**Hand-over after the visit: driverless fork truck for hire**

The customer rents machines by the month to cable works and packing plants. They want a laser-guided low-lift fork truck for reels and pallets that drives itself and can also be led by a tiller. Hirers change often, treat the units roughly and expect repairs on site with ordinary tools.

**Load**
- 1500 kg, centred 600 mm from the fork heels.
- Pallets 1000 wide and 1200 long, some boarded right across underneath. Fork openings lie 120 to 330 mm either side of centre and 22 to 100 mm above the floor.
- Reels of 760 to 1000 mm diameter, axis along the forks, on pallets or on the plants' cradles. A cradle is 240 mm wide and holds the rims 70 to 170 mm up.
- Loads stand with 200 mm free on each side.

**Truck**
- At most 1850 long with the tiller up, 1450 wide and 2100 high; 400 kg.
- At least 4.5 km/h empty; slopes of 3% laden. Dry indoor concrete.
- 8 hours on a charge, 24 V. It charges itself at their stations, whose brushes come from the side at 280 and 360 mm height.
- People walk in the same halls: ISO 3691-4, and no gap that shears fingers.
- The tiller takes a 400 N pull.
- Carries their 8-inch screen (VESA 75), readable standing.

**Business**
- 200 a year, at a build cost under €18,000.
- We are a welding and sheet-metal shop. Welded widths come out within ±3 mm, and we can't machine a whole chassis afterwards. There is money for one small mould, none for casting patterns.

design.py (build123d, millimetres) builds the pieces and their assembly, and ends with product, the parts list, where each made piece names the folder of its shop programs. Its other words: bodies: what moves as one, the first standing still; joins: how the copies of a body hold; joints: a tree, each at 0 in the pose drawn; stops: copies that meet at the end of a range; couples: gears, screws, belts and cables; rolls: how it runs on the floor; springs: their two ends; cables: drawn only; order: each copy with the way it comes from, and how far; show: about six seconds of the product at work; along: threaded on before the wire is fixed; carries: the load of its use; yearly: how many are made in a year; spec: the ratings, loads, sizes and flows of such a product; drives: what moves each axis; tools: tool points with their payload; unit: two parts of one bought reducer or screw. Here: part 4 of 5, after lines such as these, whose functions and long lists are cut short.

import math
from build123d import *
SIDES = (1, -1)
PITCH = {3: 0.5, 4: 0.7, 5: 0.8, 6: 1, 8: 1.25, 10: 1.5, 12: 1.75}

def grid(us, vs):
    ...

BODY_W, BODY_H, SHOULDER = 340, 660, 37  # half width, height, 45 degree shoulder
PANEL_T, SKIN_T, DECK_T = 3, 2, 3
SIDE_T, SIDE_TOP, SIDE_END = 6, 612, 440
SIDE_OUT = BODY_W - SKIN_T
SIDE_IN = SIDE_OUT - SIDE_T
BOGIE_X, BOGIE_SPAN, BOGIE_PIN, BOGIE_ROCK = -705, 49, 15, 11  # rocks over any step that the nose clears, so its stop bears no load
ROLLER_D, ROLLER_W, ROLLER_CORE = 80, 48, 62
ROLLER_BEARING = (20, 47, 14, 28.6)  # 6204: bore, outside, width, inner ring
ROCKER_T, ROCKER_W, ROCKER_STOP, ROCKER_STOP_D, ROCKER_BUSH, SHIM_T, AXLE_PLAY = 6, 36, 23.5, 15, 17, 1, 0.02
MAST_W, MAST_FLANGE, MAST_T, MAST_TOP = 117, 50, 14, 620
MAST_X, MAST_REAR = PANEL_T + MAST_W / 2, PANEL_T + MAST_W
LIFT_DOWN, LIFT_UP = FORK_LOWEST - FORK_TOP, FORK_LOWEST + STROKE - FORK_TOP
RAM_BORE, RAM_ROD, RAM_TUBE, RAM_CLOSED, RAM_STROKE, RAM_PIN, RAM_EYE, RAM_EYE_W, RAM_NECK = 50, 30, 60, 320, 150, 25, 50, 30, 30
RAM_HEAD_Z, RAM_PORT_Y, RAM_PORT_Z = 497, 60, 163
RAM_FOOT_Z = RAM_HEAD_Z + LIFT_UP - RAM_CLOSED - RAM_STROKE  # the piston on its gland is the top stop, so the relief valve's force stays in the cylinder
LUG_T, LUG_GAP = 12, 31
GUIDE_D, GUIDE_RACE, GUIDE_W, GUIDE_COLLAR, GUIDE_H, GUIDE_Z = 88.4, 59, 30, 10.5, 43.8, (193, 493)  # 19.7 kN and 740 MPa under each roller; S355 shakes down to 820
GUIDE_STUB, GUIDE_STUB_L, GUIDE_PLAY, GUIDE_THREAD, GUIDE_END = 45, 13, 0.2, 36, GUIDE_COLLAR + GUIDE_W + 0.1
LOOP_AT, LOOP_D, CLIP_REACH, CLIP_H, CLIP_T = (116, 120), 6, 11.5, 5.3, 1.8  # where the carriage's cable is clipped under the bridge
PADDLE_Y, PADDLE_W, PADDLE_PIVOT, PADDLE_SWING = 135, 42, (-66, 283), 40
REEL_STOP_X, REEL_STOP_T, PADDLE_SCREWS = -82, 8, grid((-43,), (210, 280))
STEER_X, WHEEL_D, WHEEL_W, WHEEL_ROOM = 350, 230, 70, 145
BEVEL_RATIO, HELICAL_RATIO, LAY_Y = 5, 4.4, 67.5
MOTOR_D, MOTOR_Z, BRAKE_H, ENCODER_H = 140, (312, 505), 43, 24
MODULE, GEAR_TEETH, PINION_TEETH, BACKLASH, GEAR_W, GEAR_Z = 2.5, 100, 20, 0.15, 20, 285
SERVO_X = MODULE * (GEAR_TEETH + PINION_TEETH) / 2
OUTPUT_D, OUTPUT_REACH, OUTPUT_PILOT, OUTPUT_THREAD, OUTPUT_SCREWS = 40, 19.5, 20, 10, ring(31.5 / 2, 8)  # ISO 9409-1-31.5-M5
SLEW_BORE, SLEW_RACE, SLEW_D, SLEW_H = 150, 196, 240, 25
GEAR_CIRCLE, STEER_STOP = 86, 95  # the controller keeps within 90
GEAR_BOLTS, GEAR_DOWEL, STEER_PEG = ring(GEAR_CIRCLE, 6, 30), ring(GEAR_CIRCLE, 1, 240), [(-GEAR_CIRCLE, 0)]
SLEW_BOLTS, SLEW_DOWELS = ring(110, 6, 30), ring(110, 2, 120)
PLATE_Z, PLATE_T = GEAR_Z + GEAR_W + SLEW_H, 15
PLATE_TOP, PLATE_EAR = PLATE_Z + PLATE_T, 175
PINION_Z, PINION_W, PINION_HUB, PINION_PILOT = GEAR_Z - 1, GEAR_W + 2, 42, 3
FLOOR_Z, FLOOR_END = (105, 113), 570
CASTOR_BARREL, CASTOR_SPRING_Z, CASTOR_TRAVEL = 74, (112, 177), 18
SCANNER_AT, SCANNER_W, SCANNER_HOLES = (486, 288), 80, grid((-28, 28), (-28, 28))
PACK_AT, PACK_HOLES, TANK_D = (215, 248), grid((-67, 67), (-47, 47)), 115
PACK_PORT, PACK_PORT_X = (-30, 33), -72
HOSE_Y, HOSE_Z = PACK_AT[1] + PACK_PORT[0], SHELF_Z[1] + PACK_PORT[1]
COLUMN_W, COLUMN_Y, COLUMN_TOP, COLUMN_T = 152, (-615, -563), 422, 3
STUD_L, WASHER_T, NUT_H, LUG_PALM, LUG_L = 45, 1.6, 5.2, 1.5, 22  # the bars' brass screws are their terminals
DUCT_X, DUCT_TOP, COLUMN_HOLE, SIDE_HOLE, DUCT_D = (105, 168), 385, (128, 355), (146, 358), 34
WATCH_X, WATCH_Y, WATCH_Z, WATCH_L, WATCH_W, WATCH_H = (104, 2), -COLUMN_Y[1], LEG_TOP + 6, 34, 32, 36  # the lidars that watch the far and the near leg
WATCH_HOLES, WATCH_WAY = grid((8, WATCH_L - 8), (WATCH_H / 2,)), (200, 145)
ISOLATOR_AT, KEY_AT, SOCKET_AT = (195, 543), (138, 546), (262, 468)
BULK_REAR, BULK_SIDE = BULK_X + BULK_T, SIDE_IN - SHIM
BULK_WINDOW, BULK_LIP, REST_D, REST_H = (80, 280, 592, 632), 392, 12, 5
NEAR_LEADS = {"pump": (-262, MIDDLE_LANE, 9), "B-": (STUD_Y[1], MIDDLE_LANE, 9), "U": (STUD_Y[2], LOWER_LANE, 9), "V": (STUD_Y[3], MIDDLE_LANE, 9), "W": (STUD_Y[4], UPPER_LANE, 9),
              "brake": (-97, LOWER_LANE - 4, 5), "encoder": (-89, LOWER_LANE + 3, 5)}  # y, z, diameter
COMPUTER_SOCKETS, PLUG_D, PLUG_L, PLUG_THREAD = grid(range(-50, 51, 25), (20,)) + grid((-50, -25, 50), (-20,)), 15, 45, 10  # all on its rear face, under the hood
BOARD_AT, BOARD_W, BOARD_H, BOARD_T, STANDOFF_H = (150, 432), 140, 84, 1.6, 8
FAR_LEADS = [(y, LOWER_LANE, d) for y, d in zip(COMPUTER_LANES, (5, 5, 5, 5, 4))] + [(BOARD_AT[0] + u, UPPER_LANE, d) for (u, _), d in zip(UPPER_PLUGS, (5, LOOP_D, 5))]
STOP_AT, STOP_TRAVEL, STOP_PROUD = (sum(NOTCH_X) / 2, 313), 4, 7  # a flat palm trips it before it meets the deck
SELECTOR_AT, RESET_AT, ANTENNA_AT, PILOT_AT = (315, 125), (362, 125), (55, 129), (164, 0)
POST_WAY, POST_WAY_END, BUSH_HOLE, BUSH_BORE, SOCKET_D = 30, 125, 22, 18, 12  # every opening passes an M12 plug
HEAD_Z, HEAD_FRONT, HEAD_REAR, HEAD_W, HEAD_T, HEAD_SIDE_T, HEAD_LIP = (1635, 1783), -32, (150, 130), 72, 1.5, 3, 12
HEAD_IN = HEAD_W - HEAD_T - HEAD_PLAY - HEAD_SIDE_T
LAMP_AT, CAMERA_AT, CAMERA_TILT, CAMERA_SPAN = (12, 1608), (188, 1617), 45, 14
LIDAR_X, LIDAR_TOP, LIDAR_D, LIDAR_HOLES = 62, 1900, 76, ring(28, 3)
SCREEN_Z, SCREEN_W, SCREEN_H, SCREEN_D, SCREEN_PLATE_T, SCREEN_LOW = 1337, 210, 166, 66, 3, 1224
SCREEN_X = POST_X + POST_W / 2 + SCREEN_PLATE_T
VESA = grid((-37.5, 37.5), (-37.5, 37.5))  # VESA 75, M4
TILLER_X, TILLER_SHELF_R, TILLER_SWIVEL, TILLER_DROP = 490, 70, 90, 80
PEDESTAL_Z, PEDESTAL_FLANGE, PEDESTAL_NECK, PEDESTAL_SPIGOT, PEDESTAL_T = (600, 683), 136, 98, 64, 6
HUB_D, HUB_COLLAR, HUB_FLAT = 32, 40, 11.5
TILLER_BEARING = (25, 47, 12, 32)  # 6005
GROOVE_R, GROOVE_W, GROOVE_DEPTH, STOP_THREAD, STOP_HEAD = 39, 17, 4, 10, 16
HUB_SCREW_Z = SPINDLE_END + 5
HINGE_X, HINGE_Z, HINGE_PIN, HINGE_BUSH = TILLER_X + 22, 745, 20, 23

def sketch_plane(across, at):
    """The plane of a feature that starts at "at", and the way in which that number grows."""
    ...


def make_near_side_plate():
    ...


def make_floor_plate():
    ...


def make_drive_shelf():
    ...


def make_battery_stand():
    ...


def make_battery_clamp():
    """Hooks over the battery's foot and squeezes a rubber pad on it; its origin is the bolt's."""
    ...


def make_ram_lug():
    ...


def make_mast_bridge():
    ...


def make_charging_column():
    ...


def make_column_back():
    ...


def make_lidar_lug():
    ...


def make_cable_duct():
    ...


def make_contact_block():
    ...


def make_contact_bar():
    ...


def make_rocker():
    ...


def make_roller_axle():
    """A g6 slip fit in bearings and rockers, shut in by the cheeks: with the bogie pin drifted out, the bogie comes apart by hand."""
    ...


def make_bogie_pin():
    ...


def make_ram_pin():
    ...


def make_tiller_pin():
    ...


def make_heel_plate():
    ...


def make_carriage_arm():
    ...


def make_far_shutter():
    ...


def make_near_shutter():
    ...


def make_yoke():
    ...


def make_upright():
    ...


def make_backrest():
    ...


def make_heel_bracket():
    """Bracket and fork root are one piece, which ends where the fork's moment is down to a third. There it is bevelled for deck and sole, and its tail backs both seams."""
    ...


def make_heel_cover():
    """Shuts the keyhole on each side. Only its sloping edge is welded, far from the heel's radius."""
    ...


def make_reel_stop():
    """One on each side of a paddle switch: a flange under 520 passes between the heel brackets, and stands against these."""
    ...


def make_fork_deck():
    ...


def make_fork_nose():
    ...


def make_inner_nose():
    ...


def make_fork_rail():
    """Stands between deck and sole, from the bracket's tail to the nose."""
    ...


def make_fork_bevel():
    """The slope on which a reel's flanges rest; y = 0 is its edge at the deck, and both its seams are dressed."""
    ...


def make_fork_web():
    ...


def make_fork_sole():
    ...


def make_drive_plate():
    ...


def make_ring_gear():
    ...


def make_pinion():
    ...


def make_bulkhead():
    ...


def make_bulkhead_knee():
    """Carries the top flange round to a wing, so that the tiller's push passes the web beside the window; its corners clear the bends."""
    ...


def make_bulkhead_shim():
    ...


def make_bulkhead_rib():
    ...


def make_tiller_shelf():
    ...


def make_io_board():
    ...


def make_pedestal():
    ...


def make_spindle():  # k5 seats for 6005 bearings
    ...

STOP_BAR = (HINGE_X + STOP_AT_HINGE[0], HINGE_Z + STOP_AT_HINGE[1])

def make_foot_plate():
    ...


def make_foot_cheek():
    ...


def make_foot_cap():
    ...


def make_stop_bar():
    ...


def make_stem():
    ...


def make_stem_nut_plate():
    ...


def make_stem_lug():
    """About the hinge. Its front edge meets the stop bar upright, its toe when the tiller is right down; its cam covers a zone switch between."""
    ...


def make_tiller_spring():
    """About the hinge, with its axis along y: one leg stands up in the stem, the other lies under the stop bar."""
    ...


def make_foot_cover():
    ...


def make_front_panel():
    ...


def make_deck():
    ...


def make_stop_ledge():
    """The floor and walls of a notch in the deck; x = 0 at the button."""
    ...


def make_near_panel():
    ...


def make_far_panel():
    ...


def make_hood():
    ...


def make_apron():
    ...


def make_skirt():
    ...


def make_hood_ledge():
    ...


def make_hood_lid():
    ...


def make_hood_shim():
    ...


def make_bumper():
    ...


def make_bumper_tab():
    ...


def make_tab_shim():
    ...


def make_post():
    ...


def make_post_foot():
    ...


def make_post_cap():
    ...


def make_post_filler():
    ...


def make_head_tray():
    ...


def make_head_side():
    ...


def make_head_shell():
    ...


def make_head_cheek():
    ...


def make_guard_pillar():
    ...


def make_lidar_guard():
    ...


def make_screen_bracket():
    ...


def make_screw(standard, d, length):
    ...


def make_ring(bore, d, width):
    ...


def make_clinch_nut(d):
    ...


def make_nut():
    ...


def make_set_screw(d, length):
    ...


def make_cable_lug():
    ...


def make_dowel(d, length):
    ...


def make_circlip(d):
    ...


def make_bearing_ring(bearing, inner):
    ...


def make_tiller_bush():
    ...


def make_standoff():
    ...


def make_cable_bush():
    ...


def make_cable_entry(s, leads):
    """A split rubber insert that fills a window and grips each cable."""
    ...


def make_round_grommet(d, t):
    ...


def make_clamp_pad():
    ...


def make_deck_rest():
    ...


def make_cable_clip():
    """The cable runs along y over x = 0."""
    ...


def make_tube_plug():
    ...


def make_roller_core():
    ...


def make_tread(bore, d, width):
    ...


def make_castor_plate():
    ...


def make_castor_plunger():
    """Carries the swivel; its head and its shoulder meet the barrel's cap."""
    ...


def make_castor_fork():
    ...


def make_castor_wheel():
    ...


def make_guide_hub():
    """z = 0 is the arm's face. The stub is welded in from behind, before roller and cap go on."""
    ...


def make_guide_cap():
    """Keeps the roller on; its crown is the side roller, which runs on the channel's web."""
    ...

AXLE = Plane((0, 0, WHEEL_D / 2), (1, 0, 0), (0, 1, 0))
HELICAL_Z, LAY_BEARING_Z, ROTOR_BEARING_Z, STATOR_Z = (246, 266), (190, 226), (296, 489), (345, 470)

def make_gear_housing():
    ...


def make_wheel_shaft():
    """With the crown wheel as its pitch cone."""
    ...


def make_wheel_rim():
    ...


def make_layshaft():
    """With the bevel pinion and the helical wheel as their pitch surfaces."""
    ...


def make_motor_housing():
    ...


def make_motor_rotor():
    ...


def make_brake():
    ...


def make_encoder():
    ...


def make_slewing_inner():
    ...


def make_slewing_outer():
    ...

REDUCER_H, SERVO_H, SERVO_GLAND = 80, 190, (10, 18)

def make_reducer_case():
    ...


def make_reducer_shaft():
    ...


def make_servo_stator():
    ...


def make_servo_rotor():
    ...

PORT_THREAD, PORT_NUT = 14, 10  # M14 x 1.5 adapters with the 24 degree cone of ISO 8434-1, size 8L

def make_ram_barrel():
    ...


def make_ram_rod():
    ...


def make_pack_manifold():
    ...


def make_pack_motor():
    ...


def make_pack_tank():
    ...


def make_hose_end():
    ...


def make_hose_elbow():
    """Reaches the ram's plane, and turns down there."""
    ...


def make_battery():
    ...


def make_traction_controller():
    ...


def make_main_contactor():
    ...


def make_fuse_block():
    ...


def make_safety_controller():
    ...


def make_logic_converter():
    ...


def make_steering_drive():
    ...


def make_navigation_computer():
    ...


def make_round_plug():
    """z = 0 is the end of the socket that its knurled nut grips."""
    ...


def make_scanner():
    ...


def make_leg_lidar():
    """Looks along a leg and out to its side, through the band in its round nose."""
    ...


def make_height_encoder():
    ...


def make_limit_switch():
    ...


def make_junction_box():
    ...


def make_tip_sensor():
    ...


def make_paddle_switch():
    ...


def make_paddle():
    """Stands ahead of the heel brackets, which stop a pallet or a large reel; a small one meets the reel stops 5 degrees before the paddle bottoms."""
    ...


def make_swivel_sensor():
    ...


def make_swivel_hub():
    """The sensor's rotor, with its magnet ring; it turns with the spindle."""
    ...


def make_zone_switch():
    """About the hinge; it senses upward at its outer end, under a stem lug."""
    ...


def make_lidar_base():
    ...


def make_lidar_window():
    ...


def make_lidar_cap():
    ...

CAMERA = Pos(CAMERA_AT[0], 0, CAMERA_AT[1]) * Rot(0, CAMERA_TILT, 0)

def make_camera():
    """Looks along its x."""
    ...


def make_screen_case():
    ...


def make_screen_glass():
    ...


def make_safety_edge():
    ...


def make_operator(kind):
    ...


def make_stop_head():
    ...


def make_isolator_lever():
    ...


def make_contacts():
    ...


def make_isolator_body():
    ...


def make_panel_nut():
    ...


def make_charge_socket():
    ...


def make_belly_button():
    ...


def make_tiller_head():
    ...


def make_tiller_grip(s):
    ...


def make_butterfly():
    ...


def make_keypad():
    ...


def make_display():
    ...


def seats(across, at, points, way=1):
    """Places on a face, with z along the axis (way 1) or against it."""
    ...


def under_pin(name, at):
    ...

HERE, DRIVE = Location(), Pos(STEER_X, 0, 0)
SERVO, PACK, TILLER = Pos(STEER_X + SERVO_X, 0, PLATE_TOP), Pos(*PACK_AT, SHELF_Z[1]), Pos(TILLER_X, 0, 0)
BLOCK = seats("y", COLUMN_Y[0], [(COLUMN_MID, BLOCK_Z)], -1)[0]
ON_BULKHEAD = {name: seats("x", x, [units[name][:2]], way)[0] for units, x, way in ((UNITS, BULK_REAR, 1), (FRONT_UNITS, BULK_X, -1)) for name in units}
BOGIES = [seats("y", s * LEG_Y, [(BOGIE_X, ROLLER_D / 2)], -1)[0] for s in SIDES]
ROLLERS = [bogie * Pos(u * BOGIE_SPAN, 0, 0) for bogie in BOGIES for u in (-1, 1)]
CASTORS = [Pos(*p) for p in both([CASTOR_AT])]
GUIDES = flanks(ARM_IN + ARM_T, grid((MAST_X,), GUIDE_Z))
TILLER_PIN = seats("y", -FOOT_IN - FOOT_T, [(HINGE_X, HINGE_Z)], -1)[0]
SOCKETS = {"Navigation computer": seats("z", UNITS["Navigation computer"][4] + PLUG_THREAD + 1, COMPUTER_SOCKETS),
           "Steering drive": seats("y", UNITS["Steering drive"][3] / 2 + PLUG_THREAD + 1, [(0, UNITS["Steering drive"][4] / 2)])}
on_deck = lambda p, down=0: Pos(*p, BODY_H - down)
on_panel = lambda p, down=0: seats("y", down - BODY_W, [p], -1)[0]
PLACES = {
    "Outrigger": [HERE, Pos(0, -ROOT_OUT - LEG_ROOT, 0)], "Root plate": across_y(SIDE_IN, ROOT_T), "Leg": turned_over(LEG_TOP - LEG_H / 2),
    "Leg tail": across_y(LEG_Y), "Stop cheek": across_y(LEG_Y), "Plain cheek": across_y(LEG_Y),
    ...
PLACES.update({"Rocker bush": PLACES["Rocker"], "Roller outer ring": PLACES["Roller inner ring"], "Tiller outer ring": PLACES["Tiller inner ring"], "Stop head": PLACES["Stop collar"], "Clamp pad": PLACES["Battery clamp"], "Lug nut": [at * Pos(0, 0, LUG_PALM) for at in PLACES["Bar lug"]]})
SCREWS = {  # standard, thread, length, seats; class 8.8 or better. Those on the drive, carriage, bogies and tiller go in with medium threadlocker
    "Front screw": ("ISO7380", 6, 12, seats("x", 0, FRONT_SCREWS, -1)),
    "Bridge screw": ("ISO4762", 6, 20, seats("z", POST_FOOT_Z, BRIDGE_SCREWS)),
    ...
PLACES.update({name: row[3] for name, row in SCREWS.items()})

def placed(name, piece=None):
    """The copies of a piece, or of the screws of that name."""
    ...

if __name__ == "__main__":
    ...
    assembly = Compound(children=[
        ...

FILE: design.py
        HERE * make_near_side_plate(),  # Near side plate-1
        HERE * make_floor_plate(),  # Floor plate-1
        HERE * make_drive_shelf(),  # Drive shelf-1
        HERE * make_battery_stand(),  # Battery stand-1
        *placed("Battery clamp", make_battery_clamp()),  # Battery clamp
        *placed("Ram lug", make_ram_lug()),  # Ram lug
        HERE * make_mast_bridge(),  # Mast bridge-1
        HERE * make_charging_column(),  # Charging column-1
        HERE * make_column_back(),  # Column back-1
        HERE * make_lidar_lug(),  # Lidar lug-1
        HERE * make_cable_duct(),  # Cable duct-1
        BLOCK * make_contact_block(),  # Contact block-1
        *placed("Contact bar", make_contact_bar()),  # Contact bar
        *placed("Rocker", make_rocker()),  # Rocker
        *placed("Roller axle", make_roller_axle()),  # Roller axle
        *placed("Bogie pin", make_bogie_pin()),  # Bogie pin
        *placed("Ram pin", make_ram_pin()),  # Ram pin
        TILLER_PIN * make_tiller_pin(),  # Tiller pin-1
        HERE * make_heel_plate(),  # Heel plate-1
        *placed("Carriage arm", make_carriage_arm()),  # Carriage arm
        HERE * make_far_shutter(),  # Far shutter-1
        HERE * make_near_shutter(),  # Near shutter-1
        *placed("Yoke", make_yoke()),  # Yoke
        *placed("Upright", make_upright()),  # Upright
        HERE * make_backrest(),  # Backrest-1
        *placed("Heel bracket", make_heel_bracket()),  # Heel bracket
        *placed("Heel cover", make_heel_cover()),  # Heel cover
        *placed("Reel stop", make_reel_stop()),  # Reel stop
        *placed("Fork deck", make_fork_deck()),  # Fork deck
        *placed("Fork nose", make_fork_nose()),  # Fork nose
        *placed("Inner nose", make_inner_nose()),  # Inner nose
        *placed("Fork rail", make_fork_rail()),  # Fork rail
        *placed("Fork bevel", make_fork_bevel()),  # Fork bevel
        *placed("Fork web", make_fork_web()),  # Fork web
        *placed("Fork sole", make_fork_sole()),  # Fork sole
        DRIVE * Pos(0, 0, PLATE_Z) * make_drive_plate(),  # Drive plate-1
        DRIVE * Pos(0, 0, GEAR_Z) * make_ring_gear(),  # Ring gear-1
        Pos(STEER_X + SERVO_X, 0, PINION_Z) * make_pinion(),  # Pinion-1
        HERE * make_bulkhead(),  # Bulkhead-1
        *placed("Bulkhead rib", make_bulkhead_rib()),  # Bulkhead rib
        *placed("Bulkhead knee", make_bulkhead_knee()),  # Bulkhead knee
        *placed("Bulkhead shim", make_bulkhead_shim()),  # Bulkhead shim
        HERE * make_tiller_shelf(),  # Tiller shelf-1
        seats("x", BULK_REAR + STANDOFF_H, [BOARD_AT])[0] * make_io_board(),  # IO board-1
        TILLER * make_pedestal(),  # Pedestal-1
        TILLER * make_spindle(),  # Spindle-1
        HERE * make_foot_plate(),  # Foot plate-1
        *placed("Foot cheek", make_foot_cheek()),  # Foot cheek
        HERE * make_foot_cap(),  # Foot cap-1
        Pos(STOP_BAR[0], 0, STOP_BAR[1]) * make_stop_bar(),  # Stop bar-1
        HERE * make_stem(),  # Stem-1
        HERE * make_stem_nut_plate(),  # Stem nut plate-1
        *placed("Stem lug", make_stem_lug()),  # Stem lug
        Pos(HINGE_X, 0, HINGE_Z) * make_tiller_spring(),  # Tiller spring-1
        TILLER * make_foot_cover(),  # Foot cover-1
        HERE * make_front_panel(),  # Front panel-1
        HERE * make_deck(),  # Deck-1
        *placed("Stop ledge", make_stop_ledge()),  # Stop ledge
        Pos(0, -BODY_W, 0) * make_near_panel(),  # Near panel-1
        Pos(0, SIDE_OUT, 0) * make_far_panel(),  # Far panel-1
        HERE * make_hood(),  # Hood-1
        HERE * make_apron(),  # Apron-1
        HERE * make_skirt(),  # Skirt-1
        HERE * make_hood_ledge(),  # Hood ledge-1
        HERE * make_hood_lid(),  # Hood lid-1
        *placed("Hood shim", make_hood_shim()),  # Hood shim
        HERE * make_bumper(),  # Bumper-1
        *placed("Bumper tab", make_bumper_tab()),  # Bumper tab
        *placed("Tab shim", make_tab_shim()),  # Tab shim
        HERE * make_post(),  # Post-1
        HERE * make_post_foot(),  # Post foot-1
        HERE * make_post_cap(),  # Post cap-1
        HERE * make_post_filler(),  # Post filler-1
        HERE * make_head_tray(),  # Head tray-1
        *placed("Head side", make_head_side()),  # Head side
        HERE * make_head_shell(),  # Head shell-1
        *placed("Head cheek", make_head_cheek()),  # Head cheek
        *placed("Guard pillar", make_guard_pillar()),  # Guard pillar
        HERE * make_lidar_guard(),  # Lidar guard-1
        HERE * make_screen_bracket(),  # Screen bracket-1
        *placed("Roller core", make_roller_core()),  # Roller core
        *placed("Roller tread", make_tread(ROLLER_CORE, ROLLER_D, ROLLER_W)),  # Roller tread
        *placed("Roller inner ring", make_bearing_ring(ROLLER_BEARING, True)),  # Roller inner ring
        *placed("Roller outer ring", make_bearing_ring(ROLLER_BEARING, False)),  # Roller outer ring
        *placed("Roller shim", make_ring(20.1, 28, SHIM_T)),  # Roller shim
        *placed("Roller spacer", make_ring(20.2, 26, ROLLER_W - 2 * ROLLER_BEARING[2])),  # Roller spacer
        *placed("Rocker bush", make_ring(BOGIE_PIN, ROCKER_BUSH, ROCKER_T)),  # Rocker bush
        *placed("Bogie circlip", make_circlip(BOGIE_PIN)),  # Bogie circlip
        *placed("Castor plate", make_castor_plate()),  # Castor plate
        *placed("Castor plunger", make_castor_plunger()),  # Castor plunger
        *placed("Castor spring", make_ring(40, 50, CASTOR_SPRING_Z[1] - CASTOR_SPRING_Z[0])),  # Castor spring
        *placed("Castor fork", make_castor_fork()),  # Castor fork
        *placed("Castor wheel", make_castor_wheel()),  # Castor wheel
        *placed("Scanner", make_scanner()),  # Scanner
        *placed("Leg lidar", make_leg_lidar()),  # Leg lidar
        *placed("Guide hub", make_guide_hub()),  # Guide hub
        *placed("Guide cap", make_guide_cap()),  # Guide cap
        *placed("Tip sensor", make_tip_sensor()),  # Tip sensor
        *placed("Paddle switch", make_paddle_switch()),  # Paddle switch
        *placed("Paddle", make_paddle()),  # Paddle
        *placed("Limit switch", make_limit_switch()),  # Limit switch
        *placed("Butterfly", make_butterfly()),  # Butterfly
        *placed("Keypad", make_keypad()),  # Keypad
        *placed("Stop head", make_stop_head()),  # Stop head
        *placed("Tiller bush", make_tiller_bush()),  # Tiller bush
        *placed("Guide roller", make_ring(GUIDE_RACE + 0.1, GUIDE_D, GUIDE_W)),  # Guide roller
        *placed("Ram circlip", make_circlip(RAM_PIN)),  # Ram circlip
        Pos(MAST_X, 0, RAM_FOOT_Z) * make_ram_barrel(),  # Ram barrel-1
        Pos(MAST_X, 0, RAM_HEAD_Z) * make_ram_rod(),  # Ram rod-1
        PACK * make_pack_manifold(),  # Pack manifold-1
        PACK * make_pack_motor(),  # Pack motor-1
        PACK * make_pack_tank(),  # Pack tank-1
        seats("y", RAM_PORT_Y, [(MAST_X, RAM_PORT_Z)])[0] * make_hose_end(),  # Hose end-1
        seats("x", PACK_AT[0] + PACK_PORT_X, [(HOSE_Y, HOSE_Z)], -1)[0] * make_hose_elbow(),  # Hose elbow-1
        HERE * make_height_encoder(),  # Height encoder-1
        Pos(MAST_X + LUG_GAP / 2 + LUG_T, 0, 0) * make_junction_box(),  # Junction box-1
        DRIVE * make_gear_housing(),  # Gear housing-1
        DRIVE * make_wheel_shaft(),  # Wheel shaft-1
        DRIVE * make_wheel_rim(),  # Wheel rim-1
        DRIVE * make_layshaft(),  # Layshaft-1
        DRIVE * make_motor_housing(),  # Motor housing-1
        DRIVE * make_motor_rotor(),  # Motor rotor-1
        DRIVE * make_brake(),  # Brake-1
        DRIVE * make_encoder(),  # Motor encoder-1
        DRIVE * AXLE.location * make_tread(180, WHEEL_D, WHEEL_W),  # Wheel tread-1
        DRIVE * AXLE.offset(35).location * make_ring(30, 50, 7),  # Shaft seal-1
        DRIVE * AXLE.offset(42.5).location * make_ring(30, 62, 17.25),  # Main taper bearing-1
        DRIVE * AXLE.offset(98.1).location * make_ring(20, 47, 15.25),  # End taper bearing-1
        *placed("Layshaft bearing", make_ring(17, 40, 12)),  # Layshaft bearing
        *placed("Rotor bearing", make_ring(20, 47, 14)),  # Rotor bearing
        DRIVE * Pos(0, 0, STATOR_Z[0]) * make_ring(81, MOTOR_D - 12, STATOR_Z[1] - STATOR_Z[0]),  # Motor stator-1
        DRIVE * Pos(0, 0, GEAR_Z + GEAR_W) * make_slewing_inner(),  # Slewing inner ring-1
        DRIVE * Pos(0, 0, GEAR_Z + GEAR_W) * make_slewing_outer(),  # Slewing outer ring-1
        *placed("Slewing dowel", make_dowel(8, 24)),  # Slewing dowel
        *placed("Drive dowel", make_dowel(8, 24)),  # Drive dowel
        DRIVE * Pos(*GEAR_DOWEL[0], GEAR_Z - 12) * make_dowel(8, 24),  # Gear dowel-1
        *placed("Post dowel", make_dowel(8, 20)),  # Post dowel
        *placed("Bridge dowel", make_dowel(8, 20)),  # Bridge dowel
        SERVO * make_reducer_case(),  # Reducer case-1
        SERVO * make_reducer_shaft(),  # Reducer shaft-1
        SERVO * make_servo_stator(),  # Servo stator-1
        SERVO * make_servo_rotor(),  # Servo rotor-1
        HERE * make_battery(),  # Battery-1
        *placed("Clamp pad", make_clamp_pad()),  # Clamp pad
        *placed("Deck rest", make_deck_rest()),  # Deck rest
        Pos(*LOOP_AT, MAST_TOP) * Rot(0, 180, 0) * make_cable_clip(),  # Loop clip-1
        ON_BULKHEAD["Traction controller"] * make_traction_controller(),  # Traction controller-1
        ON_BULKHEAD["Main contactor"] * make_main_contactor(),  # Main contactor-1
        ON_BULKHEAD["Fuse block"] * make_fuse_block(),  # Fuse block-1
        ON_BULKHEAD["Logic converter"] * make_logic_converter(),  # Logic converter-1
        ON_BULKHEAD["Navigation computer"] * make_navigation_computer(),  # Navigation computer-1
        ON_BULKHEAD["Steering drive"] * make_steering_drive(),  # Steering drive-1

        ON_BULKHEAD["Safety controller"] * make_safety_controller(),  # Safety controller-1
        *placed("Round plug", make_round_plug()),  # Round plug
        *placed("Board standoff", make_standoff()),  # Board standoff
        *placed("Tiller inner ring", make_bearing_ring(TILLER_BEARING, True)),  # Tiller inner ring
        *placed("Tiller outer ring", make_bearing_ring(TILLER_BEARING, False)),  # Tiller outer ring
        TILLER * Pos(0, 0, PEDESTAL_Z[0] - 1.35) * make_circlip(TILLER_BEARING[0]),  # Spindle circlip-1
        under_pin("Tiller pin", TILLER_PIN) * make_circlip(HINGE_PIN),  # Tiller circlip-1
        *placed("Swivel stop"),  # Swivel stop
        TILLER * make_swivel_sensor(),  # Swivel sensor-1
        TILLER * make_swivel_hub(),  # Swivel hub-1
        seats("x", TILLER_X + HUB_FLAT + 8, [(0, HUB_SCREW_Z)])[0] * make_set_screw(4, 8),  # Hub screw-1
        *placed("Zone switch", make_zone_switch()),  # Zone switch
        HERE * make_tiller_head(),  # Tiller head-1
        HERE * make_belly_button(),  # Belly button-1
        HERE * make_tiller_grip(1),  # Far grip-1
        HERE * make_tiller_grip(-1),  # Near grip-1
        HERE * make_display(),  # Tiller display-1
        *placed("Stop collar", make_operator("stop")),  # Stop collar
        *placed("Stop contacts", make_contacts()),  # Stop contacts
        on_deck(SELECTOR_AT) * make_operator("selector"),  # Mode selector-1
        on_deck(SELECTOR_AT, DECK_T) * make_contacts(),  # Mode contacts-1
        on_deck(RESET_AT) * make_operator("button"),  # Reset button-1
        on_deck(RESET_AT, DECK_T) * make_contacts(),  # Reset contacts-1
        on_deck(ANTENNA_AT) * make_operator("antenna"),  # Antenna-1
        on_deck(PILOT_AT) * make_operator("pilot"),  # Pilot lamp-1
        *placed("Panel nut", make_panel_nut()),  # Panel nut
        on_panel(KEY_AT) * make_operator("key"),  # Key switch-1
        on_panel(KEY_AT, SKIN_T) * Rot(0, 0, 90) * make_contacts(),  # Key contacts-1
        on_panel(ISOLATOR_AT) * make_operator("isolator"),  # Isolator-1
        on_panel(ISOLATOR_AT) * make_isolator_lever(),  # Isolator lever-1
        on_panel(ISOLATOR_AT, SKIN_T) * make_isolator_body(),  # Isolator body-1
        on_panel(SOCKET_AT) * make_charge_socket(),  # Charge socket-1
        *placed("Cable bush", make_cable_bush()),  # Cable bush
        HERE * make_cable_entry(-1, NEAR_LEADS.values()),  # Near cable entry-1
        HERE * make_cable_entry(1, FAR_LEADS),  # Far cable entry-1
        seats("y", COLUMN_Y[1], [COLUMN_HOLE])[0] * make_round_grommet(DUCT_D, COLUMN_T),  # Column grommet-1
        seats("y", -SIDE_OUT, [SIDE_HOLE])[0] * make_round_grommet(DUCT_D, SIDE_T),  # Side grommet-1
        seats("y", SIDE_IN, [WATCH_WAY])[0] * make_round_grommet(BUSH_HOLE, SIDE_T),  # Lidar grommet-1
        *placed("Bar washer", make_ring(6.4, 12, WASHER_T)),  # Bar washer
        *placed("Bar stud", make_screw("ISO10642", 6, STUD_L)),  # Bar stud
        *placed("Bar nut", make_nut()),  # Bar nut
        *placed("Bar lug", make_cable_lug()),  # Bar lug
        *placed("Lug nut", make_nut()),  # Lug nut
        *placed("Block nut", make_clinch_nut(6)),  # Block nut
        *placed("Bulkhead nut", make_clinch_nut(6)),  # Bulkhead nut
        *placed("Head nut", make_clinch_nut(5)),  # Head nut
        *placed("Socket nut", make_clinch_nut(4)),  # Socket nut
        *placed("Bumper plug", make_tube_plug()),  # Bumper plug
        HERE * make_safety_edge(),  # Safety edge-1
        Pos(LIDAR_X, 0, 0) * make_lidar_base(),  # Lidar base-1
        Pos(LIDAR_X, 0, 0) * make_lidar_window(),  # Lidar window-1
        Pos(LIDAR_X, 0, 0) * make_lidar_cap(),  # Lidar cap-1
        CAMERA * make_camera(),  # Camera-1
        *placed("Signal lamp", make_operator("lamp")),  # Signal lamp
        *placed("Lamp holder", make_contacts()),  # Lamp holder
        Pos(SCREEN_X, 0, SCREEN_Z) * make_screen_case(),  # Screen case-1
        Pos(SCREEN_X, 0, SCREEN_Z) * make_screen_glass(),  # Screen glass-1
        *placed("Front screw"),  # Front screw
        *placed("Bridge screw"),  # Bridge screw
        *placed("Post bolt"),  # Post bolt
        *placed("Bogie stop"),  # Bogie stop
        *placed("Castor bolt"),  # Castor bolt
        *placed("Scanner screw"),  # Scanner screw
        *placed("Leg lidar screw"),  # Leg lidar screw
        *placed("Clip screw"),  # Clip screw
        *placed("Encoder screw"),  # Encoder screw
        *placed("Wire screw"),  # Wire screw
        *placed("Limit screw"),  # Limit screw
        *placed("Paddle screw"),  # Paddle screw
        *placed("Shutter screw"),  # Shutter screw
        *placed("Tip screw"),  # Tip screw
        *placed("Junction screw"),  # Junction screw
        *placed("Gear bolt"),  # Gear bolt
        *placed("Slewing bolt"),  # Slewing bolt
        *placed("Servo screw"),  # Servo screw
        *placed("Pinion screw"),  # Pinion screw
        *placed("Steering stop"),  # Steering stop
        *placed("Drive bolt"),  # Drive bolt
        *placed("Pack bolt"),  # Pack bolt
        *placed("Clamp bolt"),  # Clamp bolt
        *placed("Block screw"),  # Block screw
        *placed("Bulkhead screw"),  # Bulkhead screw
        *placed("Unit screw"),  # Unit screw
        *placed("Safety screw"),  # Safety screw
        *placed("Board screw"),  # Board screw
        *placed("Pedestal bolt"),  # Pedestal bolt
        *placed("Spindle screw"),  # Spindle screw
        *placed("Sensor screw"),  # Sensor screw
        *placed("Zone screw"),  # Zone screw
        *placed("Cover screw"),  # Cover screw
        *placed("Grip screw"),  # Grip screw
        *placed("Panel screw"),  # Panel screw
        *placed("Hood screw"),  # Hood screw
        *placed("Skirt screw"),  # Skirt screw
        *placed("Deck screw"),  # Deck screw
        *placed("Bumper bolt"),  # Bumper bolt
        *placed("Socket screw"),  # Socket screw
        *placed("Tray screw"),  # Tray screw
        *placed("Head screw"),  # Head screw
        *placed("Camera screw"),  # Camera screw
        *placed("Spare screw"),  # Spare screw
        *placed("Lidar screw"),  # Lidar screw
        *placed("Guard screw"),  # Guard screw
        *placed("Bracket screw"),  # Bracket screw
        *placed("Screen screw"),  # Screen screw
    ])


# Pieces
S355, S235, DC01, ALLOY = "structural steel S355", "mild steel S235", "steel DC01", "alloy steel 42CrMo4"  # the last is bought quenched and tempered
BLACK, ORANGE, ZINC, BRIGHT = "#26272a paint", "#f07818 paint", "zinc steel", "steel"
CHASSIS = ["Cross tube", "Outrigger", "Root plate", "Leg", "Leg tail", "Side gusset", "Mast channel", "Far side plate", "Near side plate", "Floor plate", "Drive shelf", "Ram lug"]
CHASSIS_SHEET = ["Stop cheek", "Plain cheek", "Battery stand", "Charging column", "Column back", "Lidar lug", "Cable duct"]
CARRIAGE = ["Heel plate", "Carriage arm", "Yoke", "Upright", "Heel bracket", "Heel cover", "Reel stop", "Fork deck", "Fork nose", "Inner nose", "Fork rail", "Fork bevel", "Fork web", "Fork sole"]
MADE = [
    (S355, BLACK, [*CHASSIS, *CARRIAGE, "Mast bridge", "Drive plate", "Post", "Post foot", "Bulkhead rib", "Bulkhead knee", "Tiller shelf", "Foot plate", "Foot cheek", "Stop bar", "Stem lug", "Bumper", "Bumper tab"]),
    (S235, BLACK, [*CHASSIS_SHEET, "Backrest", "Bulkhead", "Foot cap", "Stem", "Stem nut plate", "Post cap", "Post filler", "Deck", "Stop ledge", "Screen bracket"]),
    (DC01, BLACK, ["Far shutter", "Near shutter", "Front panel", "Near panel", "Far panel", "Skirt", "Head tray", "Head side", "Head shell", "Head cheek"]),
    (DC01, ORANGE, ["Hood", "Apron", "Hood ledge", "Hood lid"]),
    (S355, ZINC, ["Rocker"]),
    (DC01, ZINC, ["Bulkhead shim", "Hood shim", "Tab shim"]),
    (S235, ZINC, ["Battery clamp"]),
    (ALLOY, ZINC, ["Bogie pin", "Ram pin", "Tiller pin"]),
    (ALLOY, "blackened steel", ["Ring gear", "Pinion", "Spindle", "Roller axle"]),
    ("spring steel", "blackened steel", ["Tiller spring"]),
    ("aluminium 6061-T6", "#202124 anodised", ["Pedestal", "Guard pillar"]),
    ("aluminium 5052-H32", "aluminium", ["Lidar guard"]),
    ("phenolic laminate", "black plastic", ["Contact block"]),
    ("copper", "copper", ["Contact bar"]),
    ("ABS", "#2b2c30 plastic", ["Foot cover"]),
    ("FR4", "green", ["IO board"]),
]


def tapped(d, points, z0, z1, across="z", male=False, pitch=None):
    at = lambda p, z: list(sketch_plane(across, z)[0].from_local_coords(p))
    return [{"male": male, "d": d, "pitch": pitch or PITCH[d], "from": at(p, z0), "to": at(p, z1)} for p in points]


def unit(name, **parts):
    """The parts of a bought unit: material, finish, grams, and threads if it has any."""
    return {part.replace("_", " "): {"bought": name, **dict(zip(("material", "finish", "grams", "threads"), row))} for part, row in parts.items()}


AXIS = [(0, 0)]
FRONT_22, REAR_22 = tapped(22, AXIS, 0, -13, male=True, pitch=1.5), tapped(22, AXIS, 0, -11.5, pitch=1.5)
FRONT_12, UNION = tapped(12, AXIS, 0, -13, male=True, pitch=1), tapped(PORT_THREAD, AXIS, -PORT_NUT, 0, pitch=1.5)
M12_SOCKETS = {name: [{"male": True, "d": SOCKET_D, "pitch": 1, "from": list(at.position), "to": list((at * Pos(0, 0, -PLUG_THREAD - 1)).position)} for at in places] for name, places in SOCKETS.items()}
BRIGHT_SCREWS = ("Panel screw", "Head screw", "Camera screw", "Spare screw")
DARK, GREY, RED = "black plastic", "grey plastic", "#c8281e plastic"
BOUGHT = {
    **{name: {"bought": f"{standard} M{d}x{length}", "finish": ZINC if name in BRIGHT_SCREWS else "blackened steel"} for name, (standard, d, length, _) in SCREWS.items()},
    **{name: {"bought": size} for name, size in (("Slewing dowel", "ISO2338 8x24"), ("Gear dowel", "ISO2338 8x24"), ("Drive dowel", "ISO2338 8x24"), ("Post dowel", "ISO2338 8x20"), ("Bridge dowel", "ISO2338 8x20"), ("Hub screw", "ISO4026 M4x8"), ("Bar washer", "ISO7089 M6"), ("Deck rest", f"FOOT {REST_D}x{REST_H}"),
                                                 ("Block nut", "CLINCH M6"), ("Bulkhead nut", "CLINCH M6"), ("Head nut", "CLINCH M5"), ("Socket nut", "CLINCH M4"),
                                                 ("Roller inner ring", "BEARING 6204"), ("Roller outer ring", "BEARING 6204"), ("Tiller inner ring", "BEARING 6005"), ("Tiller outer ring", "BEARING 6005"))},
    **{name: {"bought": size, "material": "brass", "finish": "brass"} for name, size in (("Bar stud", f"ISO10642 M6x{STUD_L}"), ("Bar nut", "ISO4032 M6"), ("Lug nut", "ISO4032 M6"))},
    **unit("tubular cable lug 10 mm2 for M6", Bar_lug=("tinned copper", "tin", 5)),
    **unit("shaft circlip DIN 471 15 x 1, groove 14.3 x 1.1", Bogie_circlip=("spring steel", "blackened steel", 0.7)),
    **unit("shaft circlip DIN 471 20 x 1.2, groove 19 x 1.3", Tiller_circlip=("spring steel", "blackened steel", 1.3)),
    **unit("shaft circlip DIN 471 25 x 1.2, groove 23.9 x 1.3", Ram_circlip=("spring steel", "blackened steel", 1.9), Spindle_circlip=("spring steel", "blackened steel", 1.9)),
    **unit("shim ring 20 x 28 x 1, steel, DIN 988", Roller_shim=("steel", BRIGHT, 2.4)),
    **unit("spacer tube 20.2 x 26 x 20, steel", Roller_spacer=("steel", BRIGHT, 33)),
    **unit("wrapped composite bush 15 x 17 x 6, dry running", Rocker_bush=("steel, bronze and PTFE", "bronze", 2.3)),
    **unit("flanged composite bush 20 x 23 x 9.5, flange 30", Tiller_bush=("steel, bronze and PTFE", "bronze", 10)),
    **unit("brass board pillar M3, 8 high, with a 6 mm stud", Board_standoff=("brass", "brass", 1.7, tapped(3, AXIS, 0, -6, male=True) + tapped(3, AXIS, STANDOFF_H, 2))),
    **unit("ribbed push-in cable bush for a 22 mm hole, bore 18", Cable_bush=("PA6", DARK, 1.8)),
    **unit("split multi-cable grommet with strain relief, 200 x 40, for 7 cables", Near_cable_entry=("rubber EPDM", "black rubber", 60)),
    **unit("split multi-cable grommet with strain relief, 200 x 40, for 8 cables", Far_cable_entry=("rubber EPDM", "black rubber", 62)),
    **unit("open grommet for a 34 mm hole in 3 mm sheet", Column_grommet=("rubber EPDM", "black rubber", 3)),
    **unit("open grommet for a 34 mm hole in 6 mm plate", Side_grommet=("rubber EPDM", "black rubber", 4)),
    **unit("open grommet for a 22 mm hole in 6 mm plate", Lidar_grommet=("rubber EPDM", "black rubber", 2.5)),
    **unit("self-adhesive rubber strip 56 x 12 x 4", Clamp_pad=("rubber EPDM", "black rubber", 3)),
    **unit("nylon cable saddle for a 6 mm cable, one M5 screw", Loop_clip=("PA6", DARK, 1.2)),
    **unit("domed end stopper for 25 x 2 tube", Bumper_plug=("rubber EPDM", "black rubber", 7)),
    **unit("load roller 80 x 48, hard polyurethane of 60 Shore D on a steel core, for 6204 bearings, 600 kg", Roller_core=("steel", BRIGHT, 550), Roller_tread=("polyurethane", "#dcdcd4 plastic", 115)),
    **unit("spring-loaded swivel castor, top plate 100 x 80, 75 x 32 polyurethane, 200 kg, 18 mm travel from 150 N at 20 N/mm", Castor_plate=("steel", ZINC, 950), Castor_plunger=("steel", ZINC, 720), Castor_spring=("spring steel", "blackened steel", 120),
           Castor_fork=("steel", ZINC, 380), Castor_wheel=("polyurethane on iron", "#3a3a3c plastic", 420)),
    **unit("combined mast roller bearing 88.4, weld-in stub 45, sealed, 68 kN, side roller set by an eccentric over 1.5 mm", Guide_roller=("hardened steel", BRIGHT, 790),
           Guide_hub=(S355, BRIGHT, 770, tapped(GUIDE_THREAD, AXIS, GUIDE_END, GUIDE_COLLAR, pitch=1.5)), Guide_cap=("steel", BRIGHT, 210, tapped(GUIDE_THREAD, AXIS, GUIDE_END, GUIDE_COLLAR + 6, male=True, pitch=1.5))),
    **unit("single-acting hydraulic cylinder 50/30 x 150, 320 closed, with an end stop for full pressure, eyes for 25 mm pins, G3/8 hose-burst valve, 180 bar",
           Ram_barrel=("steel", "grey paint", 3100, tapped(PORT_THREAD, [(0, RAM_PORT_Z - RAM_FOOT_Z)], RAM_PORT_Y, RAM_PORT_Y - 12, "y", True, 1.5)), Ram_rod=("steel, hard chromed", "chrome", 2200)),
    **unit("hydraulic pump unit, motor 24 V 0.8 kW, 3.5 L/min, with start solenoid, check valve, 10 MPa relief valve, strainer, lowering valve and flow control",
           Pack_manifold=("aluminium", "aluminium", 2300, tapped(PORT_THREAD, [PACK_PORT], PACK_PORT_X, PACK_PORT_X + 12, "x", True, 1.5)), Pack_motor=("steel and copper", "black paint", 5200), Pack_tank=("HDPE, with pump and oil", "white plastic", 2100)),
    **unit("swaged hose fitting DN6, straight, M14 x 1.5 union nut", Hose_end=("steel", ZINC, 65, UNION)),
    **unit("swaged hose fitting DN6, long 90 degree elbow, M14 x 1.5 union nut", Hose_elbow=("steel", ZINC, 105, UNION)),
    **unit("upright drive unit, AC motor 24 V 1.5 kW 78 A, 22:1 helical and bevel gearbox, 230 x 70 wheel, 12 N m spring brake, two-channel safety encoder (PL d) with two outputs",
           Gear_housing=("ductile iron", "dark grey paint", 13500, tapped(8, GEAR_BOLTS, GEAR_Z, GEAR_Z - 15)), Wheel_shaft=("case-hardened steel", BRIGHT, 2200), Wheel_rim=("cast iron", "dark grey paint", 4200),
           Wheel_tread=("polyurethane", "#e0a020 plastic", 1300), Layshaft=("case-hardened steel", BRIGHT, 1600), Motor_housing=("aluminium", "black paint", 1900), Motor_stator=("electrical steel and copper", "copper", 6500),
           Motor_rotor=("steel", BRIGHT, 5400), Brake=("steel", ZINC, 1500), Motor_encoder=("aluminium", DARK, 120), Shaft_seal=("rubber NBR", "black rubber", 15), Main_taper_bearing=("bearing steel", BRIGHT, 230),
           End_taper_bearing=("bearing steel", BRIGHT, 125), Layshaft_bearing=("bearing steel", BRIGHT, 65), Rotor_bearing=("bearing steel", BRIGHT, 105)),
    **unit("four-point slewing bearing 150 x 240 x 25, sealed", Slewing_inner_ring=("hardened steel", BRIGHT, 2150, tapped(STOP_THREAD, STEER_PEG, SLEW_H - 1, 0)),
           Slewing_outer_ring=("hardened steel", BRIGHT, 2800, tapped(8, SLEW_BOLTS, SLEW_H, 1))),
    **unit("steering servo 24 V 200 W 13 A, absolute safety encoder (PL d) with a second output, 40:1 planetary reducer with a flange output for 125 N m of tilt",
           Reducer_case=("steel", "aluminium", 950), Reducer_shaft=("hardened steel", BRIGHT, 550, tapped(5, OUTPUT_SCREWS, -OUTPUT_REACH, OUTPUT_THREAD - OUTPUT_REACH)),
           Servo_stator=("aluminium and copper", "black paint", 850), Servo_rotor=("steel and magnets", BRIGHT, 380)),
    **unit("lithium iron phosphate battery 24 V 90 Ah, 8 cells, with protection, fused and switched charging inlets, thermistors, CAN and two handles", Battery=("steel case", "#2a4a8a paint", 23000)),
    **unit("AC traction controller 24 V 200 A, with key input, precharge, safe torque off, brake output and CAN", Traction_controller=("aluminium and PBT", DARK, 1300)),
    **unit("main contactor 24 V 250 A, 0.5 A coil, with mirror contact", Main_contactor=("PBT and copper", GREY, 550)),
    **unit("fuse block 32 V, 150 A main, 25 A and 10 A branch fuses, negative bar", Fuse_block=("PBT and copper", DARK, 180)),
    **unit("isolated converter 24 V to 24 V, 120 W", Logic_converter=("aluminium", "aluminium", 280)),
    **unit("safety controller 24 V 6 W, two channels, PL e, with motion monitor for two encoders (safe speed, direction and angle), 8k2 edge input, contactor monitoring and CAN", Safety_controller=("PC", "yellow plastic", 400)),
    **unit("navigation computer 24 V 30 W, Ethernet, CAN, radio", Navigation_computer=("aluminium", "aluminium", 850, M12_SOCKETS["Navigation computer"])),
    **unit("servo drive 24 V 30 A, CAN, safe torque off", Steering_drive=("aluminium", "blue paint", 380, M12_SOCKETS["Steering drive"])),
    **unit("coded round plug M12 x 1, straight, moulded on its lead", Round_plug=("TPU and brass", DARK, 14, tapped(SOCKET_D, AXIS, -PLUG_THREAD, 0, pitch=1))),
    **unit("safety laser scanner 24 V 6 W, 270 degrees, 5 m, PL d, switched fields, two switching outputs", Scanner=("aluminium and PC", DARK, 600, tapped(4, SCANNER_HOLES, 0, 11))),
    **unit("miniature obstacle lidar 24 V 2 W, 180 degrees, 2 m, switched fields, two switching outputs", Leg_lidar=("PC", DARK, 60, tapped(4, WATCH_HOLES, -WATCH_W / 2, WATCH_W / 2, "y"))),
    **unit("draw-wire encoder 24 V, 500 mm, CAN", Height_encoder=("aluminium", "aluminium", 330)),
    **unit("inductive proximity switch 24 V, flat, 4 mm", Limit_switch=("PBT", "yellow plastic", 30)),
    **unit("inductive proximity switch 24 V, 8 x 8, 2 mm", Zone_switch=("PBT", "yellow plastic", 5)),
    **unit("sensor junction box 24 V, 4 x M8", Junction_box=("PBT", GREY, 90)),
    **unit("photoelectric sensor 24 V, diffuse, 300 mm", Tip_sensor=("PBT", DARK, 12)),
    **unit("load-seated limit switch 24 V, spring-return paddle", Paddle_switch=("aluminium", BLACK, 380, tapped(6, PADDLE_SCREWS, -PADDLE_W / 2, PADDLE_W / 2, "y")), Paddle=("steel", "#45474b paint", 210)),
    **unit("hollow-shaft magnetic angle sensor 24 V, bore 25, CAN", Swivel_sensor=("aluminium", DARK, 90),
           Swivel_hub=("aluminium and magnet", "aluminium", 40, tapped(4, [(0, HUB_SCREW_Z)], HUB_COLLAR / 2, TILLER_BEARING[0] / 2, "x"))),
    **unit("navigation lidar 24 V 8 W, 360 degrees, 40 m", Lidar_base=("aluminium", "#5c1c1c paint", 330, tapped(4, LIDAR_HOLES, HEAD_Z[1], HEAD_Z[1] + 9)), Lidar_window=("PC", "#c4c4c8 plastic", 70), Lidar_cap=("PC", "#54201c plastic", 60)),
    **unit("3D obstacle camera 24 V 5 W", Camera=("aluminium", DARK, 400, [t for s in SIDES for t in tapped(5, grid((0,), (-CAMERA_SPAN, CAMERA_SPAN)), s * HEAD_IN, s * (HEAD_IN - 11), "y")])),
    **unit("touch screen 8 inch, 24 V 10 W, VESA 75", Screen_case=("aluminium", BLACK, 1300, tapped(4, VESA, 0, 10, "x")), Screen_glass=("glass", "#101820 plastic", 90)),
    **unit("self-adhesive safety edge 660 mm, 8k2", Safety_edge=("rubber EPDM", "black rubber", 150)),
    **unit("tiller head 24 V CAN, with butterflies, six keys and display; belly button (2 NC) and the butterflies' neutral contact on a lead of their own", Tiller_head=("PA6-GF30", "#f08020 plastic", 950), Far_grip=("PA6-GF30", DARK, 140), Near_grip=("PA6-GF30", DARK, 140),
           Belly_button=("PA6", DARK, 30), Butterfly=("PA6", DARK, 45), Keypad=("silicone", "#4a2410 plastic", 10), Tiller_display=("PC", "#503018 plastic", 15)),
    **unit("emergency stop button 22 mm, 40 mm head, twist release, 2 NC, 10 A", Stop_collar=("PA6", DARK, 14, FRONT_22), Stop_head=("PA6", RED, 14), Stop_contacts=("PA6", GREY, 32, REAR_22)),
    **unit("selector switch 22 mm, manual, semi-automatic and automatic, 2 NO", Mode_selector=("PA6", DARK, 20, FRONT_22), Mode_contacts=("PA6", GREY, 32, REAR_22)),
    **unit("reset push button 22 mm, 1 NO, with sounder", Reset_button=("PA6", DARK, 16, FRONT_22), Reset_contacts=("PA6", GREY, 32, REAR_22)),
    **unit("panel key switch 22 mm, 2 positions, maintained, 1 NO, 10 A", Key_switch=("zinc alloy", DARK, 36, FRONT_22), Key_contacts=("PA6", GREY, 23, REAR_22)),
    **unit("battery isolator switch 48 V 200 A", Isolator=("PA6", DARK, 40, FRONT_22), Isolator_lever=("zinc alloy", "#e0e0e0 paint", 60), Isolator_body=("PA6 and copper", DARK, 190, REAR_22)),
    **unit("signal lamp 22 mm, LED, 24 V 1 W", Signal_lamp=("PC", "#1c2230 plastic", 18, FRONT_22), Lamp_holder=("PA6", GREY, 20, REAR_22)),
    **unit("pilot lamp 12 mm, LED, 24 V", Pilot_lamp=("PC", DARK, 6, FRONT_12)),
    **unit("stub antenna 2.4 and 5 GHz, M12", Antenna=("ABS", DARK, 15, FRONT_12)),
    **unit("panel nut M12 x 1", Panel_nut=("brass", "nickel", 3, tapped(12, AXIS, 0, -4, pitch=1))),
    **unit("recessed charging socket 24 V 50 A", Charge_socket=("PA6", "#2b2c30 plastic", 110)),
}


def copies(*names):
    return [f"{name}-{k + 1}" for name in names for k in range(len(PLACES.get(name, [HERE])))]


def some(name, *numbers):
    return [f"{name}-{k}" for k in numbers]


def half_of(name, n):
    """The far (0) or the near (1) copies."""
    every = copies(name)
    return every[n * len(every) // 2:(n + 1) * len(every) // 2]


# Bodies and joints. Butterflies, keys, belly button, key switch, selector and reset button work as sold, but are drawn fixed
X, Y, Z = [1, 0, 0], [0, 1, 0], [0, 0, 1]
HANDS = ("far", "near")
DRIVE_CASE = ["Gear housing", "Motor housing", "Motor stator", "Brake", "Motor encoder", "Shaft seal", "Main taper bearing", "End taper bearing", "Layshaft bearing", "Rotor bearing"]
DRIVE_WHEEL = ["Wheel shaft", "Wheel rim", "Wheel tread"]
TILLER_HEAD = ["Tiller head", "Belly button", "Far grip", "Near grip", "Butterfly", "Keypad", "Tiller display"]
BODIES = {
    "frame": ["Cross tube-1"],
    "carriage": copies(*CARRIAGE, "Backrest", "Far shutter", "Near shutter", "Shutter screw", "Guide hub", "Guide cap", "Tip sensor", "Tip screw", "Paddle switch", "Paddle screw", "Junction box", "Junction screw", "Wire screw", "Ram rod") + ["Ram pin-2", "Ram circlip-2"],
    "drive unit": copies(*DRIVE_CASE, "Ring gear", "Slewing inner ring", "Gear bolt", "Gear dowel", "Steering stop"),
    "drive wheel": copies(*DRIVE_WHEEL), "layshaft": ["Layshaft-1"], "traction rotor": ["Motor rotor-1"],
    "pinion": copies("Pinion", "Pinion screw", "Reducer shaft"), "servo rotor": ["Servo rotor-1"],
    "tiller foot": copies("Spindle", "Spindle screw", "Spindle circlip", "Swivel hub", "Hub screw", "Tiller inner ring", "Foot plate", "Foot cheek", "Foot cap", "Stop bar", "Swivel stop", "Zone switch", "Zone screw", "Foot cover", "Cover screw", "Tiller pin", "Tiller circlip", "Tiller spring"),
    "isolator lever": ["Isolator lever-1"],
    "tiller": copies("Stem", "Stem nut plate", "Stem lug", "Tiller bush", "Grip screw", *TILLER_HEAD),
}


def joint(name, kind, on, moves, at, axis, span=None, **more):
    return {"name": name, "type": kind, "on": on, "moves": moves, "at": list(at), "axis": axis, **({"range": list(span)} if span else {}), **more}


JOINTS = [
    joint("lift", "slide", "frame", "carriage", (MAST_X, 0, RAM_HEAD_Z), Z, (LIFT_DOWN, LIFT_UP)),
    joint("steering", "hinge", "frame", "drive unit", (STEER_X, 0, PLATE_Z), Z, (-STEER_STOP, STEER_STOP)),
    joint("traction", "hinge", "drive unit", "drive wheel", (STEER_X, 0, WHEEL_D / 2), Y),
    joint("layshaft", "hinge", "drive unit", "layshaft", (STEER_X, LAY_Y, LAY_BEARING_Z[1]), Z),
    joint("traction rotor", "hinge", "drive unit", "traction rotor", (STEER_X, 0, STATOR_Z[0]), Z),
    joint("pinion", "hinge", "frame", "pinion", (STEER_X + SERVO_X, 0, PLATE_TOP), Z),
    joint("servo rotor", "hinge", "frame", "servo rotor", (STEER_X + SERVO_X, 0, PLATE_TOP + REDUCER_H), Z),
    joint("tiller swivel", "hinge", "frame", "tiller foot", (TILLER_X, 0, BODY_H), Z, (-TILLER_SWIVEL, TILLER_SWIVEL), holds_by="hand"),
    joint("tiller", "hinge", "tiller foot", "tiller", (HINGE_X, 0, HINGE_Z), Y, (0, TILLER_DROP), holds_by="hand"),
    joint("isolator", "hinge", "frame", "isolator lever", (ISOLATOR_AT[0], -BODY_W, ISOLATOR_AT[1]), Y, (-90, 0), holds_by=["Isolator lever-1", "Isolator-1"]),
]
WHEELS = [["traction", "Wheel tread-1"]]
for n, hand in enumerate(HANDS):
    BODIES[f"{hand} bogie"] = [c for name in ("Rocker", "Rocker bush", "Roller axle", "Roller inner ring", "Roller spacer", "Roller shim") for c in half_of(name, n)]
    for body, name in (("plunger", "Castor plunger"), ("castor", "Castor fork"), ("castor wheel", "Castor wheel"), ("paddle", "Paddle"), ("stop", "Stop head")):
        BODIES[f"{hand} {body}"] = half_of(name, n)
    JOINTS += [joint(f"{hand} bogie", "hinge", "frame", f"{hand} bogie", BOGIES[n].position, Y, (-BOGIE_ROCK, BOGIE_ROCK), holds_by="load"),
               joint(f"{hand} suspension", "slide", "frame", f"{hand} plunger", CASTORS[n].position + (0, 0, FLOOR_Z[1]), Z, (0, CASTOR_TRAVEL)),
               joint(f"{hand} castor", "hinge", f"{hand} plunger", f"{hand} castor", CASTORS[n].position + (0, 0, FLOOR_Z[0]), Z),
               joint(f"{hand} castor wheel", "hinge", f"{hand} castor", f"{hand} castor wheel", PLACES["Castor wheel"][n].position, Y),
               joint(f"{hand} paddle", "hinge", "carriage", f"{hand} paddle", (PADDLE_PIVOT[0], SIDES[n] * PADDLE_Y, PADDLE_PIVOT[1]), Y, (-PADDLE_SWING, 0), holds_by="load"),
               joint(f"{hand} stop", "slide", "frame", f"{hand} stop", PLACES["Stop head"][n].position, Z, (-STOP_TRAVEL, 0), holds_by=[f"Stop head-{n + 1}", f"Stop collar-{n + 1}"])]
    WHEELS.append([f"{hand} castor wheel", f"Castor wheel-{n + 1}"])
for k in range(1, 5):
    BODIES[f"load roller {k}"] = [f"Roller core-{k}", f"Roller tread-{k}", *some("Roller outer ring", 2 * k - 1, 2 * k)]
    BODIES[f"guide roller {k}"] = [f"Guide roller-{k}"]
    JOINTS += [joint(f"load roller {k}", "hinge", f"{HANDS[k > 2]} bogie", f"load roller {k}", ROLLERS[k - 1].position, Y),
               joint(f"guide roller {k}", "hinge", "carriage", f"guide roller {k}", GUIDES[k - 1].position, Y)]
    WHEELS.append([f"load roller {k}", f"Roller tread-{k}"])


def joined(how, *pairs):
    """Each copy of the first piece to its share of the copies of the second."""
    out = []
    for a, b in pairs:
        first, second = (copies(n) if n[-1].isalpha() else [n] for n in (a, b))
        count = max(len(first), len(second))
        out += [[first[k * len(first) // count], second[k * len(second) // count], how] for k in range(count)]
    return out


JOINS = [
    # MAG. The outriggers' bevelled ends and the forks' splices are welded through, the forks' long seams in 6 mm from square edges; the rest are fillets,
    # the charging column's only along its rear half, where the leg hardly bends. The covers are TIG welded and dressed
    *joined("weld",
            *[("Leg", other) for other in ("Outrigger", "Side gusset", "Leg tail", "Stop cheek", "Plain cheek")],
            ("Stop cheek", "Plain cheek"), ("Mast channel", "Cross tube"), ("Ram lug", "Cross tube"), ("Lidar lug", "Leg-1"),
            *[("Root plate", other) for other in ("Cross tube", "Outrigger", "Mast channel", "Side gusset")],
            *[(plate, other) for n, plate in enumerate(("Far side plate", "Near side plate"), 1) for other in (f"Root plate-{n}", f"Mast channel-{n}", f"Side gusset-{n}", "Floor plate", "Drive shelf")],
            ("Mast channel", "Drive shelf"), ("Side gusset", "Outrigger"), ("Battery stand", "Drive shelf"), ("Charging column", "Leg-2"), ("Column back", "Charging column"), ("Cable duct", "Column back"), ("Cable duct", "Near side plate"),
            *[(name, "Fork deck") for name in ("Fork nose", "Inner nose", "Fork rail", "Fork bevel")], ("Fork web", "Fork bevel"), ("Fork sole", "Fork rail"), ("Fork sole", "Fork web"),
            ("Fork nose", "Fork rail"), ("Fork nose", "Fork sole"), ("Inner nose", "Fork sole"),
            *[(name, "Heel bracket") for name in ("Fork deck", "Fork rail", "Fork sole", "Heel cover")],
            *[(name, "Heel plate") for name in ("Fork deck", "Fork bevel", "Fork web", "Fork sole", "Heel bracket", "Reel stop", "Carriage arm", "Upright", "Backrest")],
            ("Guide hub", "Carriage arm"), ("Upright", "Carriage arm"), ("Upright", "Backrest"), ("Yoke-1", "Carriage arm"), ("Yoke-2", "Carriage arm"),
            ("Bulkhead rib", "Bulkhead"), ("Bulkhead knee", "Bulkhead"), ("Bulkhead rib", "Tiller shelf"), ("Tiller shelf", "Bulkhead"), ("Foot cheek", "Foot plate"), ("Foot cheek", "Foot cap"), ("Foot cheek", "Stop bar"), ("Stem lug", "Stem"), ("Stem nut plate", "Stem"),
            ("Stop ledge", "Deck"), ("Hood ledge", "Apron"), ("Hood", "Hood ledge"), ("Hood lid", "Hood"), ("Bumper tab", "Bumper"),
            ("Post foot", "Post"), ("Post cap", "Post"), ("Post filler", "Post"), ("Head side", "Head tray"), ("Head cheek", "Head shell")),
    *joined("press", ("Roller outer ring", "Roller core"), ("Rocker bush", "Rocker"), ("Slewing dowel-1", "Slewing outer ring"), ("Slewing dowel-2", "Drive plate"), ("Drive dowel", "Drive plate"),
            ("Gear dowel", "Gear housing"), ("Post dowel", "Mast bridge"), ("Bridge dowel", "Mast bridge"), ("Tiller outer ring", "Pedestal"), ("Tiller inner ring", "Spindle"), ("Tiller bush", "Stem lug"), ("Bumper plug", "Bumper"),
            ("Bogie pin-1", "Stop cheek-1"), ("Bogie pin-2", "Plain cheek-2"), ("Ram pin-1", "Ram lug-1"), ("Ram pin-2", "Yoke-1"), ("Tiller pin", "Foot cheek-2"), ("Cable bush-1", "Post"), ("Cable bush-2", "Head tray"),
            ("Block nut", "Charging column"), ("Bulkhead nut", "Bulkhead"), ("Head nut", "Head side"), ("Socket nut", "Near panel")),
    *joined("snap", ("Bogie circlip", "Bogie pin"), ("Ram circlip", "Ram pin"), ("Tiller circlip", "Tiller pin"), ("Spindle circlip", "Spindle")),
    *joined("glue", ("Safety edge", "Bumper"), ("Clamp pad", "Battery clamp"), ("Deck rest", "Bulkhead")),  # all three are self-adhesive
]

# Order of assembly
UP, DOWN, REAR, FRONT, FAR, NEAR = Z, [0, 0, -1], X, [-1, 0, 0], Y, [0, -1, 0]


def put(what, way=None, travel=40):
    names = what if isinstance(what, list) else copies(what) if what[-1].isalpha() and what[0] != "@" else [what]
    return {"put": names, **({"from": list(way), "travel": travel} if way else {})}


def route(what, *moves):
    return {**put(what), "path": [list(move) for move in moves]}


def from_sides(name, travel=40):
    return [put(half_of(name, n), way, travel) for n, way in enumerate((FAR, NEAR))]


def group(name, steps, way, travel):
    return [{"group": name, "steps": steps}, put("@" + name, way, travel)]


def fork_steps(n):
    parts = [put(half_of(name, n), DOWN) for name in ("Fork nose", "Inner nose", "Fork rail", "Fork bevel", "Fork web", "Fork sole")]
    return group(f"{HANDS[n]} fork", [put(half_of("Fork deck", n)), put(half_of("Heel bracket", n), (FAR, NEAR)[n], 60), *parts], FRONT, 60)


def roller_steps(k):
    ends = [put([f"Roller inner ring-{2 * k - m}", f"Roller outer ring-{2 * k - m}"], way) for m, way in ((1, FAR), (0, NEAR))]
    return [put([f"Roller core-{k}", f"Roller tread-{k}"]), put(f"Roller spacer-{k}", NEAR, 50), *ends, put(f"Roller axle-{k}", NEAR, 70), put(f"Roller shim-{2 * k - 1}", FAR), put(f"Roller shim-{2 * k}", NEAR)]


def bogie_steps(n):
    rollers = [step for k in (2 * n + 1, 2 * n + 2) for step in group(f"roller {k}", roller_steps(k), NEAR, 70)]
    first, second = ([put(f"Rocker-{k}"), put(f"Rocker bush-{k}", NEAR)] for k in (2 * n + 1, 2 * n + 2))
    return [*group(f"{HANDS[n]} bogie", [*first, *rollers, *group(f"{HANDS[n]} rocker", second, NEAR, 40)], UP, 100), put(f"Bogie pin-{n + 1}", (FAR, NEAR)[n], 100), put(f"Bogie circlip-{n + 1}", (NEAR, FAR)[n], 20), put(f"Bogie stop-{n + 1}", FAR)]


CHASSIS_STEPS = [
    put("Cross tube"), put("Ram lug-1", UP), put("Ram lug-2", UP), put("Mast channel", UP), *from_sides("Root plate"), put("Far side plate", FAR), put("Near side plate", NEAR), *from_sides("Outrigger"),
    *from_sides("Leg"), put("Leg tail", REAR), put("Lidar lug", UP), put("Stop cheek", FAR), put("Plain cheek", NEAR), put("Side gusset", UP, 60), put("Floor plate", REAR, 450), put("Drive shelf", REAR, 450), put("Battery stand", UP, 400),
    *group("column", [put("Charging column"), put("Block nut", FAR)], UP, 40), put("Column back", UP, 360), put("Cable duct", UP, 360)]

CARRIAGE_STEPS = [
    put("Heel plate"), *fork_steps(0), *fork_steps(1), put("Heel cover", FRONT, 100), put("Reel stop", FRONT), put("Carriage arm", REAR), put("Yoke-1", UP, 100), put("Yoke-2", UP, 100), put("Upright", FRONT), put("Backrest", UP),
    *from_sides("Guide hub"), *from_sides("Guide roller"), *from_sides("Guide cap"), put(copies("Paddle switch", "Paddle"), FRONT, 60), put(half_of("Paddle screw", 0), NEAR), put(half_of("Paddle screw", 1), FAR),
    route("Far shutter", (0, -35, 0), (-15, 0, 0), (0, 0, 260)), route("Near shutter", (0, 35, 0), (-15, 0, 0), (0, 0, 260)), put(half_of("Shutter screw", 0), NEAR), put(half_of("Shutter screw", 1), FAR),
    put("Tip sensor", DOWN), put("Tip screw", DOWN), put("Junction box", REAR), put("Junction screw", REAR)]
PLATE_STEPS = [
    put("Drive plate"), put(copies("Reducer case", "Reducer shaft", "Servo stator", "Servo rotor"), UP), put("Servo screw", UP), put("Pinion", DOWN), put("Pinion screw", DOWN, 60)]
DRIVE_STEPS = [
    put(copies(*DRIVE_CASE, *DRIVE_WHEEL, "Layshaft", "Motor rotor")), put("Gear dowel", UP), put("Ring gear", UP, 320),
    *group("slewing ring", [put(copies("Slewing inner ring", "Slewing outer ring")), put("Slewing dowel-1", UP)], UP, 320), put("Gear bolt", UP, 60), put("Steering stop", UP),
    *group("drive plate", PLATE_STEPS, UP, 320), put("Slewing dowel-2", UP), put("Slewing bolt", UP)]
